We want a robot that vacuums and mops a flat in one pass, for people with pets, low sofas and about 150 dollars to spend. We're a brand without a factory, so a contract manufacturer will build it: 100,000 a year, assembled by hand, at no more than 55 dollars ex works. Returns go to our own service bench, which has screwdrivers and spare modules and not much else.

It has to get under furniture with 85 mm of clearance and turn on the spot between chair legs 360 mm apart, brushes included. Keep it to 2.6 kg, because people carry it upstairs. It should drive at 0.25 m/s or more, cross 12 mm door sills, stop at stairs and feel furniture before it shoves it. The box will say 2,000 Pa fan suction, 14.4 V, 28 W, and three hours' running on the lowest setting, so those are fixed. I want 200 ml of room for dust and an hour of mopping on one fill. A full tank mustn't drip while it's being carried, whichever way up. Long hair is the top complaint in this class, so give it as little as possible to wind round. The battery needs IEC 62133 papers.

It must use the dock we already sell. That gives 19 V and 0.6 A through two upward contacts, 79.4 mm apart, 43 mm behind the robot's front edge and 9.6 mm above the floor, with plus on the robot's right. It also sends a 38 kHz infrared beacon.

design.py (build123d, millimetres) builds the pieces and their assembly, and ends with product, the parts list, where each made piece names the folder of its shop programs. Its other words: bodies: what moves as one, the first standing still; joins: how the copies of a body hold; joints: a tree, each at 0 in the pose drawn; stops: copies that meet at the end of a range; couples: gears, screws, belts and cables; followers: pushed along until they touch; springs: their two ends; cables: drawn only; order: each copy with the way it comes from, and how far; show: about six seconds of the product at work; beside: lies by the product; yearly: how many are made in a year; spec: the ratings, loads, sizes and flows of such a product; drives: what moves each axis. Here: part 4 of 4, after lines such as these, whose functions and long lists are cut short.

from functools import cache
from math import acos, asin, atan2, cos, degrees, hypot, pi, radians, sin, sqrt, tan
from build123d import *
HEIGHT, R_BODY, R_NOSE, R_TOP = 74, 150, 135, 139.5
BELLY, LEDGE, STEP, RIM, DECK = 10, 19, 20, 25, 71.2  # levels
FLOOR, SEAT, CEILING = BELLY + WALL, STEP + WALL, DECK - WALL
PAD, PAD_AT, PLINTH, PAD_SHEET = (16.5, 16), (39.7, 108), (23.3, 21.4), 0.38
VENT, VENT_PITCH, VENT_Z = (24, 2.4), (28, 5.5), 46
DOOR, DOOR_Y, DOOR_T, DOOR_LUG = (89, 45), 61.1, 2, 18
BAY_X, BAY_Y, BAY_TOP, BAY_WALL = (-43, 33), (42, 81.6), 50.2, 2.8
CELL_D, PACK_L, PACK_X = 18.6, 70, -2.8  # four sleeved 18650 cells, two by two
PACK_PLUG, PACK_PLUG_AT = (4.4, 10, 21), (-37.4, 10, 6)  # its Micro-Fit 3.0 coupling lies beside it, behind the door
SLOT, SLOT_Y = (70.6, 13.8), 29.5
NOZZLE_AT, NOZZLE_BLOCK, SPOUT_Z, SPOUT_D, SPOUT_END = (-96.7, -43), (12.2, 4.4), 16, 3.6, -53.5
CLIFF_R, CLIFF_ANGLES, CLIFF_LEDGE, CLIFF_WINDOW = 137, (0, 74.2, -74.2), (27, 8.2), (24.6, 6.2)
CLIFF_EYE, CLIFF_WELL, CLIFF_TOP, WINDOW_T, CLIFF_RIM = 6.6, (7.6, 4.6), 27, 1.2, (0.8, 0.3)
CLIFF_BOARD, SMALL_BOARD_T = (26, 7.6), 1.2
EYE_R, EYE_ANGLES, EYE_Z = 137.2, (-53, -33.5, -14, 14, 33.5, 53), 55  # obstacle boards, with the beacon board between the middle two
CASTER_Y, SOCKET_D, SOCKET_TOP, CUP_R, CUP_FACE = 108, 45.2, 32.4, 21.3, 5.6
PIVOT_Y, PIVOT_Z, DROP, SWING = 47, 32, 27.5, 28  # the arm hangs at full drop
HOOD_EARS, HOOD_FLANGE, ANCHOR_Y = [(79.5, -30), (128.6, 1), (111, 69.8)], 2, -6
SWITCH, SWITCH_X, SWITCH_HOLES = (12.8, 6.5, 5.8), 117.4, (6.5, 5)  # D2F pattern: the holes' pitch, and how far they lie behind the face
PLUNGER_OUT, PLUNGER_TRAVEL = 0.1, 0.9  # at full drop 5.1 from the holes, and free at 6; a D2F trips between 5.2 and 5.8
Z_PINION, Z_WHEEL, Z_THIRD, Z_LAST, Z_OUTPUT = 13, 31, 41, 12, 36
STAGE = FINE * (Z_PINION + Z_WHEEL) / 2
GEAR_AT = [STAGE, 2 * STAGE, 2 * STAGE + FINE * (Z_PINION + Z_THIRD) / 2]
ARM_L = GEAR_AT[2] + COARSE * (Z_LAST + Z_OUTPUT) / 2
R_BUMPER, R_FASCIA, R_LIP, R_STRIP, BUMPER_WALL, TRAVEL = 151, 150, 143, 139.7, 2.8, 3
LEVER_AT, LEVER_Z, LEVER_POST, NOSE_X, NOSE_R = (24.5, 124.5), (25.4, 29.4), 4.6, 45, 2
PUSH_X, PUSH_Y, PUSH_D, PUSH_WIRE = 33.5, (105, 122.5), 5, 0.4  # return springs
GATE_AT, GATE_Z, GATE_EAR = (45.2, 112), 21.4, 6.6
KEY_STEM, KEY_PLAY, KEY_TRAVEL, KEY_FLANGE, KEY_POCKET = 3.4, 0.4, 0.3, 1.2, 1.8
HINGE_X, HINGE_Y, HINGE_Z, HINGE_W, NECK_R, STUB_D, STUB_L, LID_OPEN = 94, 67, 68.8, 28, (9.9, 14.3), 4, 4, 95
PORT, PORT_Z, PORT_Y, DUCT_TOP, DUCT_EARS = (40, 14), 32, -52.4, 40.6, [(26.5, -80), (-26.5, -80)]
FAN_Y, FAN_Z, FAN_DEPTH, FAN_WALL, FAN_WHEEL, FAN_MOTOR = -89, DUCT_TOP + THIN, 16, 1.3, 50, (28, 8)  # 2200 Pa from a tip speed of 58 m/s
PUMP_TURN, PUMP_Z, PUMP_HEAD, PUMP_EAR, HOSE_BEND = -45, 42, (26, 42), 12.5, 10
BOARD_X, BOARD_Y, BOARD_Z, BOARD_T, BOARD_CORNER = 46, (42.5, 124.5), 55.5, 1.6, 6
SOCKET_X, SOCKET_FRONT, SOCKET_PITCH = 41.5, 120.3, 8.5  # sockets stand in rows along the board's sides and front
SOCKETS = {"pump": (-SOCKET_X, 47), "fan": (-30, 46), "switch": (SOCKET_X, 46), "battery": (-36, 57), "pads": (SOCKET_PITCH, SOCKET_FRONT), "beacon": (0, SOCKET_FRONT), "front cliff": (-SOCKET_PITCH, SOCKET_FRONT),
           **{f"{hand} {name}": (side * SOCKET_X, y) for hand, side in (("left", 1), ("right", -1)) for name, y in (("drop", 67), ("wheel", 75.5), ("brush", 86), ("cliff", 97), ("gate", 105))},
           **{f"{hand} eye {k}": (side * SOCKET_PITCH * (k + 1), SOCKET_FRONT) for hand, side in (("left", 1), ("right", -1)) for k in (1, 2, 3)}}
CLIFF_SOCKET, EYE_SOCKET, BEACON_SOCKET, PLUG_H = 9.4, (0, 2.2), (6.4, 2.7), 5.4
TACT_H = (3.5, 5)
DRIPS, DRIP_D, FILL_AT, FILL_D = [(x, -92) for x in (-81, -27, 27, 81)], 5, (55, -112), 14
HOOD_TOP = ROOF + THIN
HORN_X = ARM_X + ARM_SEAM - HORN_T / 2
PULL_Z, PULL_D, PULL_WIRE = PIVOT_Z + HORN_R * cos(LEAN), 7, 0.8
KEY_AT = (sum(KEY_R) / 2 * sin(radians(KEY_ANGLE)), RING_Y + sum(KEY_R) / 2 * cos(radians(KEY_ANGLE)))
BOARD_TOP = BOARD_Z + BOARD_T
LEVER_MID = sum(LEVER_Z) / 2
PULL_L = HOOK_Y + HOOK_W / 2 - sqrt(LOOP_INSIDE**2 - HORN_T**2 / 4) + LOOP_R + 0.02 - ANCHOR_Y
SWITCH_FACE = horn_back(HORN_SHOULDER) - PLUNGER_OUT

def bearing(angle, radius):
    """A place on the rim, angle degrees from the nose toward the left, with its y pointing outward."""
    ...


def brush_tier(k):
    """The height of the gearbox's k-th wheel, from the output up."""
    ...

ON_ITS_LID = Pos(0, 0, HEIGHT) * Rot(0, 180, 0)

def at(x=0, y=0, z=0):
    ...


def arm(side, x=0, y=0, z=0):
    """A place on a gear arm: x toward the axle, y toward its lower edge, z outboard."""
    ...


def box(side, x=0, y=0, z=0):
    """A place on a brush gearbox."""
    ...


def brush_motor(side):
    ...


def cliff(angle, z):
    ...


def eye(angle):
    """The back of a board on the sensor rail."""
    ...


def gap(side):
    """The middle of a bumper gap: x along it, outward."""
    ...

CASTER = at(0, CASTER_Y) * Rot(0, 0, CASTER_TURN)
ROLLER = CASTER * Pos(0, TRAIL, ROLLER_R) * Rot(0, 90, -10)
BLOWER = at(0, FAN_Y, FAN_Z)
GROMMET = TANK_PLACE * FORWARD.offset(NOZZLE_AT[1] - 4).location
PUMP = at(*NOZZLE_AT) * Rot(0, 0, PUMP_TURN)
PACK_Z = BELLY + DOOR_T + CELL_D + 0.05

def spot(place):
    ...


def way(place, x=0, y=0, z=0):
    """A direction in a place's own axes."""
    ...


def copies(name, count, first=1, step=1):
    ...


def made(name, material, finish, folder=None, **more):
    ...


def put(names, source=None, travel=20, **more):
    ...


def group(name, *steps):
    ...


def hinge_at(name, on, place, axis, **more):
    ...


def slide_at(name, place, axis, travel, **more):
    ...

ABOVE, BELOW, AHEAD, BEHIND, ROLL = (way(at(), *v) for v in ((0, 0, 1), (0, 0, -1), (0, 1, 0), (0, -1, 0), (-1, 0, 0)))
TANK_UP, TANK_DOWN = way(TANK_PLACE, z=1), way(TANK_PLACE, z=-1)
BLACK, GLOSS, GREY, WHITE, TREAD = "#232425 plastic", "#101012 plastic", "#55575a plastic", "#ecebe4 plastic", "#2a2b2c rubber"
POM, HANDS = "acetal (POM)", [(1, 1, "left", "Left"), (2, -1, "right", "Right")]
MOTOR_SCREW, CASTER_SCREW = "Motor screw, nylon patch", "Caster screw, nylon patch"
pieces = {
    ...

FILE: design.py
    "Drop switch": {"bought": "microswitch D2F pattern, 30 V 0.1 A, sprung pin plunger, 0.74 N", "material": "PBT-GF30", "finish": "black plastic", "grams": 0.6},
    "Drop plunger": {"bought": "microswitch D2F pattern, 30 V 0.1 A, sprung pin plunger, 0.74 N", "material": POM, "finish": "red plastic", "grams": 0.02},
    "Tact switch": {"bought": "tact switch 6 x 6 x 5, 12 V 50 mA, 1.6 N", "material": "PA6", "finish": "black plastic", "grams": 0.2},
    "Tact plunger": {"bought": "tact switch 6 x 6 x 5, 12 V 50 mA, 1.6 N", "material": "PA6", "finish": "black plastic", "grams": 0.04},
    "Light gate": {"bought": "slotted photo-interrupter, 5 mm gap, 3.3 V, with mounting ear and leads", "material": "PC", "finish": "black plastic", "grams": 1},
    "Hook tape": {"bought": "self-adhesive hook tape 16 x 40", "material": "fabric", "finish": "white fabric", "grams": 0.3},
    "Front hook tape": {"bought": "self-adhesive hook tape 10 x 232", "material": "fabric", "finish": "white fabric", "grams": 1},
    "Drip insert": {"bought": "silicone cross-slit valve for a 5 mm hole, opens at 30 mbar", "material": "silicone", "finish": "white rubber", "grams": 0.1},
    "Air valve": {"bought": "silicone duckbill check valve, 3.6 mm flange", "material": "silicone", "finish": "red rubber", "grams": 0.02},
    "Filter element": {"bought": "pleated HEPA filter pack E11, 96 x 44 x 10", "material": "felt", "finish": "white fabric", "grams": 5},
    "Bristle tuft": {"bought": "tuft of nylon bristles, 0.2 mm filament, 44 long", "material": "PA6", "finish": "#9a9ca0 plastic", "grams": 0.3},
}
for _, _, hand, Hand in HANDS:
    for part_name, part_material, part_finish in (("wheel cover", "ABS", BLACK), ("wheel hood", "PC-ABS", BLACK), ("arm case", "PC-ABS", GLOSS), ("arm lid", "PC-ABS", GLOSS),
                                                  ("brush case", "PC-ABS", GLOSS), ("prong", "PA6-GF30", BLACK), ("bumper lever", POM, BLACK)):
        pieces.update(made(f"{Hand} {part_name}", part_material, part_finish))

bodies = {
    "frame": ["Chassis-1"],
    "lid": ["Lid-1", *copies("Lid hinge", 2), *copies("Lid keeper", 2)],
    "bin": ["Dust bin-1", "Bin cover-1", "Bin seal-1", "Filter frame-1", "Filter element-1", "Filter gasket-1", "Filter foam-1", "Filter sponge-1"],
    "bumper": ["Bumper-1", "Bumper window-1", "Bumper strip-1", *copies("Strip screw", 6)],
    "fan": ["Blower impeller-1"],
    "caster": ["Caster cup-1", "Caster stem-1", "Caster axle-1", "Caster washer-1", f"{CASTER_SCREW}-1"],
    "roller": ["Roller core-1", "Roller tyre-1"],
}
joints = [
    hinge_at("lid", "frame", at(0, HINGE_Y, HINGE_Z), ROLL, range=[0, LID_OPEN], lifted=True, holds_by="hand"),  # shut, two magnets hold it with about 9 N; open, it leans on its stop
    slide_at("bin", at(0, 0, PORT_Z), ABOVE, 62, comes_out=True, lifted=True, after={"lid": LID_OPEN}, holds_by=["Blower gasket-1", "Dust bin-1"]),
    slide_at("bumper", at(0, R_LIP, RIM), BEHIND, TRAVEL, after={"left spacer": 25, "right spacer": 25}),  # a hit on one side also swings it about the other peg
    hinge_at("fan", "frame", BLOWER, BELOW),
    hinge_at("caster", "frame", CASTER * Pos(0, 0, SOCKET_TOP), ABOVE),
    hinge_at("roller", "caster", ROLLER, way(ROLLER, z=1)),
]
stops = [
    {"joint": "lid", "at": 0, "between": ["Lid-1", "Upper shell-1"]}, {"joint": "lid", "at": LID_OPEN, "between": ["Lid hinge-1", "Upper shell-1"]},
    {"joint": "bumper", "at": 0, "between": ["Bumper strip-1", "Chassis-1"]}, {"joint": "bumper", "at": TRAVEL, "between": ["Bumper strip-1", "Chassis-1"]},
]
joins = [
    ["Label-1", "Chassis-1", "glue"], ["Battery pad-1", "Chassis-1", "glue"], ["Inlet gasket-1", "Chassis-1", "glue"], ["Bin seal-1", "Bin cover-1", "glue"],
    ["Nozzle-1", "Chassis-1", "glue"], ["Bumper window-1", "Bumper-1", "glue"], ["Blower gasket-1", "Blower duct-1", "glue"], ["Blower pad-1", "Blower-1", "glue"],
    ["Filter element-1", "Filter frame-1", "glue"], ["Filter gasket-1", "Filter frame-1", "glue"], ["Front hook tape-1", "Tank tub-1", "glue"],
    ["Air valve-1", "Tank grommet-1", "press"], ["Bin cover-1", "Dust bin-1", "snap"],
    ["Air hose-1", "Nozzle-1", "press"], ["Air hose-1", "Air pump-1", "press"], ["Blower boot-1", "Blower-1", "press"], ["Blower boot-1", "Blower duct-1", "press"],  # stretched on by hand
    ["Filter foam-1", "Filter frame-1", "press"], ["Filter sponge-1", "Filter frame-1", "press"],  # tucked in, and taken out for washing
    ["Caster stem-1", "Caster cup-1", "press"], ["Caster axle-1", "Caster cup-1", "snap"], ["Roller tyre-1", "Roller core-1", "overmould"],
    ["Tank top-1", "Tank tub-1", "weld"],
    ["Mop cloth-1", "Front hook tape-1", "rests"],  # its hooks hold the cloth's whole leading edge
    ["Tank plug-1", "Tank top-1", "press"],  # its bead clicks in, and it is pulled out for filling
    *[[copy, "Tank tub-1", "press"] for copy in copies("Drip insert", len(DRIPS))],
    *[[copy, "Chassis-1", "glue"] for copy in copies("Cliff window", len(CLIFF_ANGLES))],
]
couples, followers, springs, drives, modules = [], [], [], [], []

for n, side, hand, Hand in HANDS:
    case, lid, hood, lever = f"{Hand} arm case-1", f"{Hand} arm lid-1", f"{Hand} wheel hood-1", f"{Hand} bumper lever-1"
    outboard, inboard = way(arm(side), z=1), way(arm(side), z=-1)
    arm_pins, arm_screws, motor_screws = [*copies("Gear pin", 2, 2 * n - 1), f"Third gear pin-{n}"], copies("Arm screw", 3, 3 * n - 2), copies(MOTOR_SCREW, 2, 2 * n - 1)
    first, second = copies("Cluster gear", 2, 2 * n - 1)
    upper, middle, lower = copies("Cluster gear", 3, 3 * n + 2)
    output_pin, fixed_pin = copies("Long gear pin", 2, 2 * n - 1)
    bodies.update({
        f"{hand} arm": [case, lid, *arm_pins, *arm_screws, *motor_screws, f"Pivot pin-{n}", f"Wheel motor-{n}", f"Inner bush-{n}", f"Outer bush-{n}"],
        f"{hand} wheel": [f"Wheel hub-{n}", f"Tyre-{n}", f"Wheel shaft-{n}", f"Output gear-{n}"],
        f"{hand} third gear": [f"Third gear-{n}"], f"{hand} second gear": [second], f"{hand} first gear": [first],
        f"{hand} wheel rotor": [f"Wheel motor rotor-{n}", f"Motor pinion-{n}"],
        f"{hand} brush": [f"Brush gear-{n}", output_pin, f"Brush post-{n}", f"Post screw-{n}"],
        f"{hand} lower gear": [lower], f"{hand} middle gear": [middle], f"{hand} upper gear": [upper],
        f"{hand} brush rotor": [f"Brush motor rotor-{n}", f"Motor pinion-{n + 2}"],
        f"{hand} lever": [lever], f"{hand} drop plunger": [f"Drop plunger-{n}"], f"{hand} spacer": [f"Shipping spacer-{n}"],
        f"{hand} button": [f"Button-{n}"], f"{hand} tact plunger": [f"Tact plunger-{n}"],
    })
    inward = ABOVE if side > 0 else BELOW
    joints += [
        hinge_at(f"{hand} arm", "frame", arm(side), ROLL, range=[0, SWING]),
        hinge_at(f"{hand} lever", "frame", at(side * LEVER_AT[0], LEVER_AT[1], LEVER_MID), inward, range=[-12, 0]),
        slide_at(f"{hand} drop plunger", at(side * HORN_X, SWITCH_FACE, HOOD_TOP + SWITCH[2] / 2), AHEAD, PLUNGER_TRAVEL, range=[-PLUNGER_OUT, PLUNGER_TRAVEL]),
        slide_at(f"{hand} spacer", gap(side), BELOW, 25, loose=True),
        slide_at(f"{hand} button", at(side * KEY_AT[0], KEY_AT[1], DECK), BELOW, KEY_PLAY + KEY_TRAVEL, holds_by="hand"),  # the switch's dome pushes it back
        slide_at(f"{hand} tact plunger", at(side * KEY_AT[0], KEY_AT[1], BOARD_TOP + TACT_H[0]), BELOW, KEY_TRAVEL),
    ]
    # each train from its output back to the motor: body, place, its wheel's copy and teeth, its pinion's teeth
    wheel_train = [("wheel", arm(side, ARM_L), f"Output gear-{n}", Z_OUTPUT, 0), ("third gear", arm(side, GEAR_AT[2]), f"Third gear-{n}", Z_THIRD, Z_LAST),
                   ("second gear", arm(side, GEAR_AT[1]), second, Z_WHEEL, Z_PINION), ("first gear", arm(side, GEAR_AT[0]), first, Z_WHEEL, Z_PINION),
                   ("wheel rotor", arm(side), f"Motor pinion-{n}", 0, Z_PINION)]
    brush_train = [("brush", box(side, z=brush_tier(0)), f"Brush gear-{n}", Z_WHEEL, 0),
                   *[(name, box(side, STAGE * (k % 2), 0, brush_tier(k)), copy, Z_WHEEL, Z_PINION) for k, name, copy in ((1, "lower gear", lower), (2, "middle gear", middle), (3, "upper gear", upper))],
                   ("brush rotor", brush_motor(side), f"Motor pinion-{n + 2}", 0, Z_PINION)]
    for train, carrier, axis in ((wheel_train, f"{hand} arm", ROLL), (brush_train, "frame", inward)):
        joints += [hinge_at(f"{hand} {name}", carrier, place, axis) for name, place, *_ in train]
        couples += [{"follows": f"{hand} {b[0]}", "drive": f"{hand} {a[0]}", "ratio": -a[3] / b[4], "between": [b[2], a[2]]} for a, b in zip(train, train[1:])]
    drives += [
        {"joint": f"{hand} wheel", "by": [f"Wheel motor-{n}", f"Wheel motor rotor-{n}"], "rated": 0.12, "peak": 0.4, "speed": 500, "brake": False},
        {"joint": f"{hand} brush", "by": [f"Brush motor-{n}", f"Brush motor rotor-{n}"], "rated": 0.03, "peak": 0.1, "speed": 1020, "brake": False},
    ]
    stops += [{"joint": f"{hand} arm", "at": end, "between": [case, hood]} for end in (0, SWING)]
    followers += [
        {"joint": f"{hand} lever", "between": [lever, "Bumper-1"], "toward": 1},
        {"joint": f"{hand} drop plunger", "between": [f"Drop plunger-{n}", case], "toward": 1},
        {"joint": f"{hand} tact plunger", "between": [f"Tact plunger-{n}", f"Button-{n}"], "toward": -1},
    ]
    springs += [
        {"copy": f"Wheel spring-{n}", "from": ["frame", spot(at(side * HORN_X, ANCHOR_Y, PULL_Z))], "to": [f"{hand} arm", spot(at(side * HORN_X, ANCHOR_Y + PULL_L, PULL_Z))]},
        {"copy": f"Bumper spring-{n}", "from": ["frame", spot(at(side * PUSH_X, PUSH_Y[0], LEVER_MID))], "to": [f"{hand} lever", spot(at(side * PUSH_X, PUSH_Y[1], LEVER_MID))]},
    ]
    joins += [
        [f"Lid magnet-{n}", "Upper shell-1", "glue"], [f"Lid keeper-{n}", "Lid-1", "glue"],
        [f"Pivot pin-{n}", lid, "press"], [f"Inner bush-{n}", case, "press"], [f"Outer bush-{n}", lid, "press"],
        *[[pin, case, "press"] for pin in arm_pins], [output_pin, f"Brush gear-{n}", "press"], [fixed_pin, f"{Hand} brush case-1", "press"],
        [f"Output gear-{n}", f"Wheel shaft-{n}", "press"], [f"Wheel hub-{n}", f"Wheel shaft-{n}", "press"], [f"Tyre-{n}", f"Wheel hub-{n}", "overmould"],
        [f"Motor pinion-{n}", f"Wheel motor rotor-{n}", "press"], [f"Motor pinion-{n + 2}", f"Brush motor rotor-{n}", "press"],
        [f"Lid hinge-{n}", "Lid-1", "weld"], [f"Tact switch-{n}", "Main board-1", "solder"], [f"Hook tape-{n}", "Tank tub-1", "glue"],
        [f"Charging pad-{n}", "Chassis-1", "stake"],  # its two tabs are folded over
        ["Mop cloth-1", f"Hook tape-{n}", "rests"],  # the tape's hooks hold the cloth's pile
        [f"Side brush hub-{n}", "Mop cloth-1", "rests"],
        *[[f"Side brush hub-{n}", tuft_copy, "overmould"] for tuft_copy in copies("Bristle tuft", 3, 3 * n - 2)],
    ]
    modules += [
        group(f"{hand} arm lid", put(lid), put(f"Outer bush-{n}", inboard, 8)),
        group(f"{hand} axle", put(f"Wheel shaft-{n}"), put(f"Output gear-{n}", outboard, 14)),
        group(f"{hand} wheel", put(f"Wheel hub-{n}"), put(f"Tyre-{n}", outboard, 22)),
        group(f"{hand} arm", put(case), put(f"Inner bush-{n}", inboard, 12), put([f"Wheel motor-{n}", f"Wheel motor rotor-{n}"], inboard, 36), put(motor_screws, outboard, 14),
              put(f"Motor pinion-{n}", outboard, 10), put(arm_pins, outboard, 16), put(first, outboard, 15), put(second, outboard, 12),
              put(f"@{hand} axle", outboard, 30), put(f"Third gear-{n}", outboard, 15), put(f"@{hand} arm lid", outboard, 12), put(arm_screws, outboard, 14), put(f"@{hand} wheel", inboard, 45)),
        group(f"{hand} module", put(hood), put([f"Drop switch-{n}", f"Drop plunger-{n}"], ABOVE, 20),
              put(f"@{hand} arm", BELOW, 50, turn={"at": spot(arm(side)), "axis": ROLL, "angle": SWING / 2}), put(f"Pivot pin-{n}", outboard, 12), put(f"Wheel spring-{n}", ABOVE, 15)),
        group(f"{hand} brush motor", put(f"Brush case cover-{n}"), put([f"Brush motor-{n}", f"Brush motor rotor-{n}"], ABOVE, 10),
              put(copies(MOTOR_SCREW, 2, 2 * n + 3), BELOW, 20), put(f"Motor pinion-{n + 2}", BELOW, 18)),
        group(f"{hand} brush output", put(f"Brush gear-{n}"), put(output_pin, ABOVE, 8)),
        group(f"{hand} brush drive", put(f"{Hand} brush case-1"), put(fixed_pin, ABOVE, 20), put(f"@{hand} brush output", ABOVE, 26), put(lower, ABOVE, 20), put(middle, ABOVE, 16), put(upper, ABOVE, 12),
              put(f"@{hand} brush motor", ABOVE, 20), put(copies("Gearbox screw", 2, 2 * n - 1), ABOVE, 10), put(f"Brush post-{n}", BELOW, 12), put(f"Post screw-{n}", BELOW, 14)),
        group(f"{hand} side brush", put(copies("Bristle tuft", 3, 3 * n - 2)), put(f"Side brush hub-{n}", TANK_DOWN, 16)),
    ]
drives.append({"joint": "fan", "by": ["Blower-1", "Blower impeller-1"], "rated": 0.005, "peak": 0.012, "speed": 132000, "brake": False})

# tyres and brush hubs are moulded round their inserts, not pushed on; each lead is plugged in with its part, and none goes to the top
order = [
    *modules,
    group("roller", put("Roller core-1"), put("Roller tyre-1", way(ROLLER, z=1), 24), put("Caster axle-1", way(ROLLER, z=1), 28)),
    group("caster", put("Caster cup-1"), put("Caster stem-1", ABOVE, 20), put("@roller", BELOW, 22)),
    group("blower", put(["Blower-1", "Blower impeller-1"]), put("Blower boot-1", BELOW, 8), put("Blower pad-1", ABOVE, 4)),
    group("duct", put("Blower duct-1"), put("Blower gasket-1", AHEAD, 6)),
    group("sensors", put("Sensor rail-1"), put([*copies("Obstacle board", 6), "Beacon board-1"], ABOVE, 14), put(copies("Obstacle screw", 7), ABOVE, 12)),
    group("grommet", put("Tank grommet-1"), put("Air valve-1", way(GROMMET, z=1), 14)),
    group("pump", put("Air pump-1"), put("Air hose-1", way(PUMP, x=-1), 10)),
    group("main board", put("Main board-1"), put("Tact switch-1", ABOVE, 6), put("Tact plunger-1", ABOVE, 6), put("Tact switch-2", ABOVE, 6), put("Tact plunger-2", ABOVE, 6)),
    group("lid", put("Lid-1"), put(copies("Lid hinge", 2), BELOW, 6), put(copies("Lid keeper", 2), BELOW, 4)),
    group("top", put("Upper shell-1"), put(copies("Button", 2), ABOVE, 14), put(copies("Lid magnet", 2), ABOVE, 6), put("@lid", ABOVE, 24), put("Front panel-1", ABOVE, 12), put(copies("Panel screw", 5), BELOW, 45)),
    group("bumper", put("Bumper-1"), put("Bumper window-1", BEHIND, 150)),
    group("filter", put("Filter frame-1"), put("Filter element-1", AHEAD, 18), put("Filter gasket-1", BEHIND, 12), put("Filter foam-1", AHEAD, 12), put("Filter sponge-1", AHEAD, 8)),
    group("bin cover", put("Bin cover-1"), put("Bin seal-1", BELOW, 16)),
    group("bin", put("Dust bin-1"), put("@filter", ABOVE, 56), put("@bin cover", ABOVE, 16)),
    group("tank", put("Tank tub-1"), put(copies("Drip insert", len(DRIPS)), TANK_UP, 18), put("@grommet", TANK_UP, 10), put("Tank top-1", TANK_UP, 6), put("Tank plug-1", TANK_UP, 8),
          put([*copies("Hook tape", 2), "Front hook tape-1"], TANK_DOWN, 4), put("Mop cloth-1", TANK_DOWN, 6)),
    put("Chassis-1"),
    put(copies("Charging pad", 2), BELOW, 8), put(copies("Cliff window", 3), BELOW, 12), put(copies("Cliff board", 3), ABOVE, 32), put(copies("Cliff screw", 3), ABOVE, 36),
    put(["Left prong-1", "Right prong-1", "Nozzle-1"], BELOW, 24), put(copies("Prong screw", 2), ABOVE, 42),
    put("@caster", BELOW, 36), put("Caster washer-1", ABOVE, 34), put(f"{CASTER_SCREW}-1", ABOVE, 34), put("Inlet gasket-1", ABOVE, 36),
    put(["@left module"], ABOVE, 82), put(["@right module"], ABOVE, 82), put(copies("Hood screw", 6), ABOVE, 52),
    put(["@left brush drive"], ABOVE, 60), put(["@right brush drive"], ABOVE, 60), put(copies("Case screw", 4), ABOVE, 52),
    put(copies("Light gate", 2), ABOVE, 48), put(copies("Gate screw", 2), ABOVE, 52), put(["Left bumper lever-1", "Right bumper lever-1"], ABOVE, 44),
    put(copies("Lever washer", 2), ABOVE, 40), put(copies("Lever screw", 2), ABOVE, 48), put(copies("Bumper spring", 2), ABOVE, 44),
    put("@sensors", ABOVE, 26), put(copies("Rail screw", 3), ABOVE, 30), put("Power switch-1", ABOVE, 46),
    put("@duct", ABOVE, 50), put(copies("Duct screw", 2), ABOVE, 44), put("@blower", ABOVE, 32), put("Exhaust foam-1", ABOVE, 48), put("@pump", ABOVE, 46), put(copies("Pump screw", 2), ABOVE, 40),
    put("@main board", ABOVE, 16), put(copies("Board screw", 4), ABOVE, 20),
    put("@bin", ABOVE, 58), put("@top", ABOVE, 50), put(copies("Shell screw", 8), BELOW, 56),
    put("@bumper", AHEAD, 150), put("Bumper strip-1", BELOW, 50), put(copies("Strip screw", 6), BELOW, 24),
    put(["Left wheel cover-1", "Right wheel cover-1"], BELOW, 52), put(copies("Cover screw", 6), BELOW, 20),
    put("Battery pad-1", BELOW, 44), put("Battery pack-1", BELOW, 44),
    put("Battery door-1", None, turn={"at": spot(at(-DOOR[0] / 2, DOOR_Y, BELLY)), "axis": AHEAD, "angle": 20}, path=[way(at(), 3 * cos(radians(20)), 0, -3 * sin(radians(20))), way(at(), z=-20)]),
    put(copies("Door screw", 2), BELOW, 14),
    put("Inlet lip-1", BELOW, 10), put("Inlet frame-1", BELOW, 10), put(copies("Inlet screw", 5), BELOW, 16), put("Label-1", BELOW, 6),
    put(copies("Shipping spacer", 2), BELOW, 25),
    put("@tank", TANK_DOWN, 30), put("@left side brush", TANK_DOWN, 20), put("@right side brush", TANK_DOWN, 20),
]


def lead(series, colours, socket, *points, side=1, pin=0, ends_on="frame", start=None, row=None):
    """A flat lead with a core of each colour, from a socket of the main board along points of the left side, or with side -1, their mirror images.

    The colours count from pin 1. Toward a sensor board the lead twists into the row of that socket's pins, so that like pins are joined.
    """
    (d, pitch), colours, edge = series, colours.split(), SOCKETS[socket][0] / SOCKET_X
    across = Vector(0, 1) if start else Vector(0, edge) if abs(edge) == 1 else Vector(1, 0)
    path = [Vector(start or (*SOCKETS[socket], BOARD_TOP + PLUG_H)) + across * pin * pitch, *[Vector(side * x, y, z) for x, y, z in points]]
    runs = [(b - a).normalized() for a, b in zip(path, path[1:])]
    headings = [runs[0], *[(a + b).normalized() for a, b in zip(runs, runs[1:])], runs[-1]]
    spreads = [across * pitch]
    for point, heading in zip(path[1:], headings[1:]):
        across = (across - heading * across.dot(heading)).normalized()
        spreads.append(across * (max(d, pitch - 0.1 * (point - path[0]).length) if start else d))
    if row:
        twist = degrees(atan2(across.cross(row).dot(headings[-1]), across.dot(row)))
        spreads = [spread.rotate(Axis((0, 0, 0), heading), twist * k / len(points)) for k, (spread, heading) in enumerate(zip(spreads[:-1], headings))] + [row * pitch]
    on = ["frame"] * len(points) + [ends_on]
    return [{"d": d, "finish": f"{colour} plastic",
             "through": [[body, spot(at(*(point + spread * (k - (len(colours) - 1) / 2)))), way(at(), *heading)] for body, point, heading, spread in zip(on, path, headings, spreads)]}
            for k, colour in enumerate(colours)]


def plug_of(board, side):
    """The top of the plug on a sensor board, as a point of the left side."""
    x, y, z = (ON_ITS_LID.inverse() * board * Pos(0, 0, PLUG_H)).position
    return side * x, y, z


def pin_row(angle, x, y):
    """The way that the pins count on a sensor board at this angle from the nose: x along the rim, y outward."""
    return (bearing(angle, 0) * Pos(x, y)).position

# Rails: the pack gives 14.4 V (16.8 V full), 2 A and 3.7 A at most, through Micro-Fit plugs (7 A), 20 AWG, a 5 A fuse and a MOSFET whose gate the
#   rocker switches; a step-down converter gives 5 V, 0.6 A, for the infrared sets and the buzzer; a regulator gives 3.3 V, 0.3 A, for controller,
#   radio, gyroscope, encoders and beacon receivers. The dock gives 19 V, 0.6 A, through the pads (the right one is plus) to a charger, which holds the pack to 0.58 A
#   and 16.8 V by itself; the pads feed the converter too, ahead of the charger's blocking diode, so that the controller can wake a flat pack.
# Wheel motors: a DRV8870 bridge each, limited to 0.6 A; the five-core lead carries the Hall encoder too.
# Brush motors (0.5 A) and pump (0.1 A): a low-side switch and a resettable fuse each, on two cores. The pump runs 60 ms in every 10 s,
#   and so pushes 3 ml of water a minute through the drip valves. Blower: 14.4 V, 1.1 A, with PWM and tachometer, on four cores.
# Drop switches (two cores), light gates, cliff and obstacle boards (three cores), beacon and remote receivers (four): controller inputs.
#   A cliff stops the drives; a dropped wheel eases their torque, and stops them if it stays down.
# There are no brakes and no stop button; the rocker cuts the pack off.
SIGNAL, POWER, MAIN = (0.9, 1.5), (1.3, 2), (1.6, 3)  # core diameter and plug pitch: 28 AWG in JST ZH, 24 AWG in JST PH, 20 AWG in Micro-Fit
SENSOR = "red yellow black"
PAD_LEAD = [(14, 124, 44), (28, 108, 39), (38, 98, 30), (PAD_AT[0], 100, 19), (PAD_AT[0], 102, FLOOR + PAD_SHEET)]
EYE_LEADS = [[(20, 124, 64), (26, 129, 64.2), (31, 133.2, 63.6)], [(30, 123, 64.5), (45, 124, 65), (62, 120, 64.6), (73, 117.4, 63.8)],
             [(40, 117, 65), (52, 106, 66), (62, 102, 66), (85, 94, 65.5), (100, 88.5, 64.5), (107.5, 85.5, 63.8)]]
BRUSH_LEADS = [[(47, 84, 64.5), (54, 81.3, 64)], [(50, 89, 65), (66, 90.5, 65.5), (77.4, 86.3, 64)]]  # the right motor's terminals are taken the other way round, so that both brushes sweep inward
cables = [
    *lead(MAIN, "black white red", "battery", (51, 57, 59.2), (55.4, 56.9, 56.7), (58.3, 56.4, 51.8), (58.8, 54.8, 47.5), (57.1, 52.1, 38.9), (56.2, 54.7, 33.9), (56.4, 59.9, 31.7), (56.8, 65, 33.3), (57.2, 68.6, 38.8),
          (54.9, 69.4, 44.9), (47.9, 70.1, 48.8), (42.1, 71.3, 46.1), (40.1, 72.1, 41.8), (-PACK_X - PACK_PLUG_AT[0], sum(BAY_Y) / 2 + PACK_PLUG_AT[1], PACK_Z + PACK_PLUG_AT[2]), side=-1,
          start=(0.8 - BOARD_X, SOCKETS["battery"][1], BOARD_TOP + 2.3)),
    *lead(SIGNAL, "orange black", "switch", (50, 46, 63.5), (61, 44, 61), (67, 30, 54), (68.5, 10, 47), (68.5, -30, 44), (76, -42, 43), (100, -43, 42), (118, -38, 38), (127.5, -25, 33), (129, -15, 30), (135.4, -12.6, 29.4)),
    *lead(POWER, "black", "pads", (9.5, 124.5, 62), (9.5, 127.7, 58.5), (10.5, 128, 53), *PAD_LEAD, pin=0.5),
    *lead(POWER, "red", "pads", (-7.3, 124.3, 61.6), (-5.6, 127.4, 58), (-2, 128, 53.5), (5, 127, 49.5), *PAD_LEAD, side=-1, pin=-0.5),
    *lead(POWER, "red black blue yellow", "fan", (37, 46, 65), (48, 46, 65), (60, 46, 61), (67, 33, 57), (68.5, 22, 56), (68.5, -34, 56), (67, -46, 56), (58, -61, 58), (40, -76, 61.5), (25, -86, 62), (FAN_MOTOR[0] / 2, FAN_Y, 62), side=-1),
    *lead(SIGNAL, "red black", "pump", (50, 48, 62), (62, 45, 57.5), (67, 32, 52), (68.5, 22, 50), (68.5, -34, 50), (67, -45, 50), (60, -58, 50), (46, -73, 48), (42, -86, 44.5), (47.5, -90, 42.5), (53.6, -86.1, PUMP_Z), side=-1),
    *lead(SIGNAL, SENSOR, "front cliff", (-8.5, 125, 62), (-8.5, 128, 57), (-8.5, 129, 47), (-9, 133, 40), (-CLIFF_SOCKET, CLIFF_R, CLIFF_TOP + SMALL_BOARD_T + PLUG_H), row=pin_row(0, 0, -1)),
    *lead(SIGNAL, "red blue green black", "beacon", (-3, 124, 63.6), (-6.5, 130, 63.8), (-6.5, 136, 63.4), plug_of(eye(0) * Pos(-BEACON_SOCKET[0], BEACON_SOCKET[1]), 1), row=pin_row(0, 1, 0)),
]
for n, side, hand, _ in HANDS:
    cliff_plug = plug_of(cliff(side * CLIFF_ANGLES[1], CLIFF_TOP + SMALL_BOARD_T) * Pos(-side * CLIFF_SOCKET, 0), side)
    cables += [
        *lead(SIGNAL, "red black orange white grey", f"{hand} wheel", (48, 75, 64), (55, 72, 64.2), (60, 64.5, 63), (63, 57, 57), (63, 50, 45), (62.5, 43.5, 34), (65, 40.5, 29), (70.3, 40, 28.3),
              side=side, ends_on=f"{hand} arm"),
        *lead(SIGNAL, "green black", f"{hand} drop", (49, 67, 62), (60, 63, 60), (85, 42, 57), (100, 29, 54.5), (SWITCH_X - 5.4, SWITCH_FACE - 8.5, HOOD_TOP + SWITCH[2] / 2), side=side),
        *lead(SIGNAL, "red", f"{hand} brush", *BRUSH_LEADS[n - 1], side=side, pin=-0.5),
        *lead(SIGNAL, "black", f"{hand} brush", *BRUSH_LEADS[2 - n], side=side, pin=0.5),
        *lead(SIGNAL, SENSOR, f"{hand} cliff", (50, 99, 63.5), (60, 101.5, 61), (72, 102, 53), (84, 96, 49), (97, 82, 48), (104, 71, 44), (114, 67, 39), (124, 63, 38), (128.5, 54, 39.5), (129.2, 48, 37.6), cliff_plug, side=side,
              row=pin_row(side * CLIFF_ANGLES[1], 0, -side)),
        *lead(SIGNAL, SENSOR, f"{hand} gate", (46.5, 104.5, 61.5), (49.5, 103.5, 55), (50, 102, 36), (50, 104.5, 27), (50, GATE_AT[1] - 3.2, 24.5), side=side),
    ]
    for k, points in enumerate(EYE_LEADS):
        angle = side * EYE_ANGLES[k + 3]
        cables += lead(SIGNAL, SENSOR, f"{hand} eye {k + 1}", *points, plug_of(eye(angle) * Pos(*EYE_SOCKET), side), side=side, row=pin_row(angle, 1, 0))
product = {
    "name": "T7S robot vacuum and mop",
    "yearly": 100000,
    "pieces": pieces,
    "bodies": bodies,
    "joins": joins,
    "joints": joints,
    "stops": stops,
    "couples": couples,
    "followers": followers,
    "springs": springs,
    "drives": drives,
    "cables": cables,
    "order": order,
    # in use the tank slides onto the prongs and the nozzle, and the brushes click onto their posts
    "beside": ["Tank tub-1", "Tank top-1", "Tank plug-1", "Tank grommet-1", "Air valve-1", "Mop cloth-1", "Front hook tape-1", *copies("Drip insert", len(DRIPS)), *copies("Hook tape", 2),
               *copies("Side brush hub", 2), *copies("Bristle tuft", 6)],
    "show": [
        {"move": {"left spacer": 25, "right spacer": 25, "left button": KEY_PLAY + KEY_TRAVEL}, "seconds": 0.4},
        {"move": {"left button": 0, "left arm": SWING, "right arm": SWING, "fan": 720}, "seconds": 0.9},
        {"move": {"left wheel": 540, "right wheel": 540, "left brush": 1080, "right brush": 1080, "fan": 3600, "caster": 150, "roller": 1460}, "seconds": 1.6, "steady": True},
        {"move": {"bumper": TRAVEL, "left brush": 1260, "right brush": 1260, "fan": 4000}, "seconds": 0.3, "steady": True},
        {"move": {"bumper": 0, "left wheel": 420, "right wheel": 420, "left brush": 1620, "right brush": 1620, "fan": 5000, "caster": -30, "roller": 1790}, "seconds": 0.6, "steady": True},
        {"move": {"left wheel": 690, "right wheel": 150, "left brush": 2340, "right brush": 2340, "fan": 6800, "caster": 60, "roller": 2620}, "seconds": 1, "steady": True},
        {"move": {"left wheel": 1050, "right wheel": 510, "left brush": 3060, "right brush": 3060, "fan": 8600, "caster": 150, "roller": 3600}, "seconds": 1, "steady": True},
        {"move": {"left arm": 0, "right arm": 0}, "seconds": 0.6},
    ],
    # 28 W is the rated input; three hours hold for the lowest suction, at about 12 W. The pump draws its air from inside the housing.
    "spec": {"grams": 2300, "volts": 14.4, "watts": 28, "run_hours": 3, "flows": [
        {"of": "air", "bar": 0.02, "in": spot(at(0, SLOT_Y, BELLY + 2)), "out": spot(at(0, 1.5 - R_BODY, VENT_Z + VENT_PITCH[1] / 2))},
        {"of": "air", "bar": 0.05, "in": spot(PUMP * Pos(PUMP_HEAD[0] - 2, 0, PUMP_Z)), "out": spot(at(NOZZLE_AT[0], SPOUT_END + 1, SPOUT_Z))},
    ]},
}
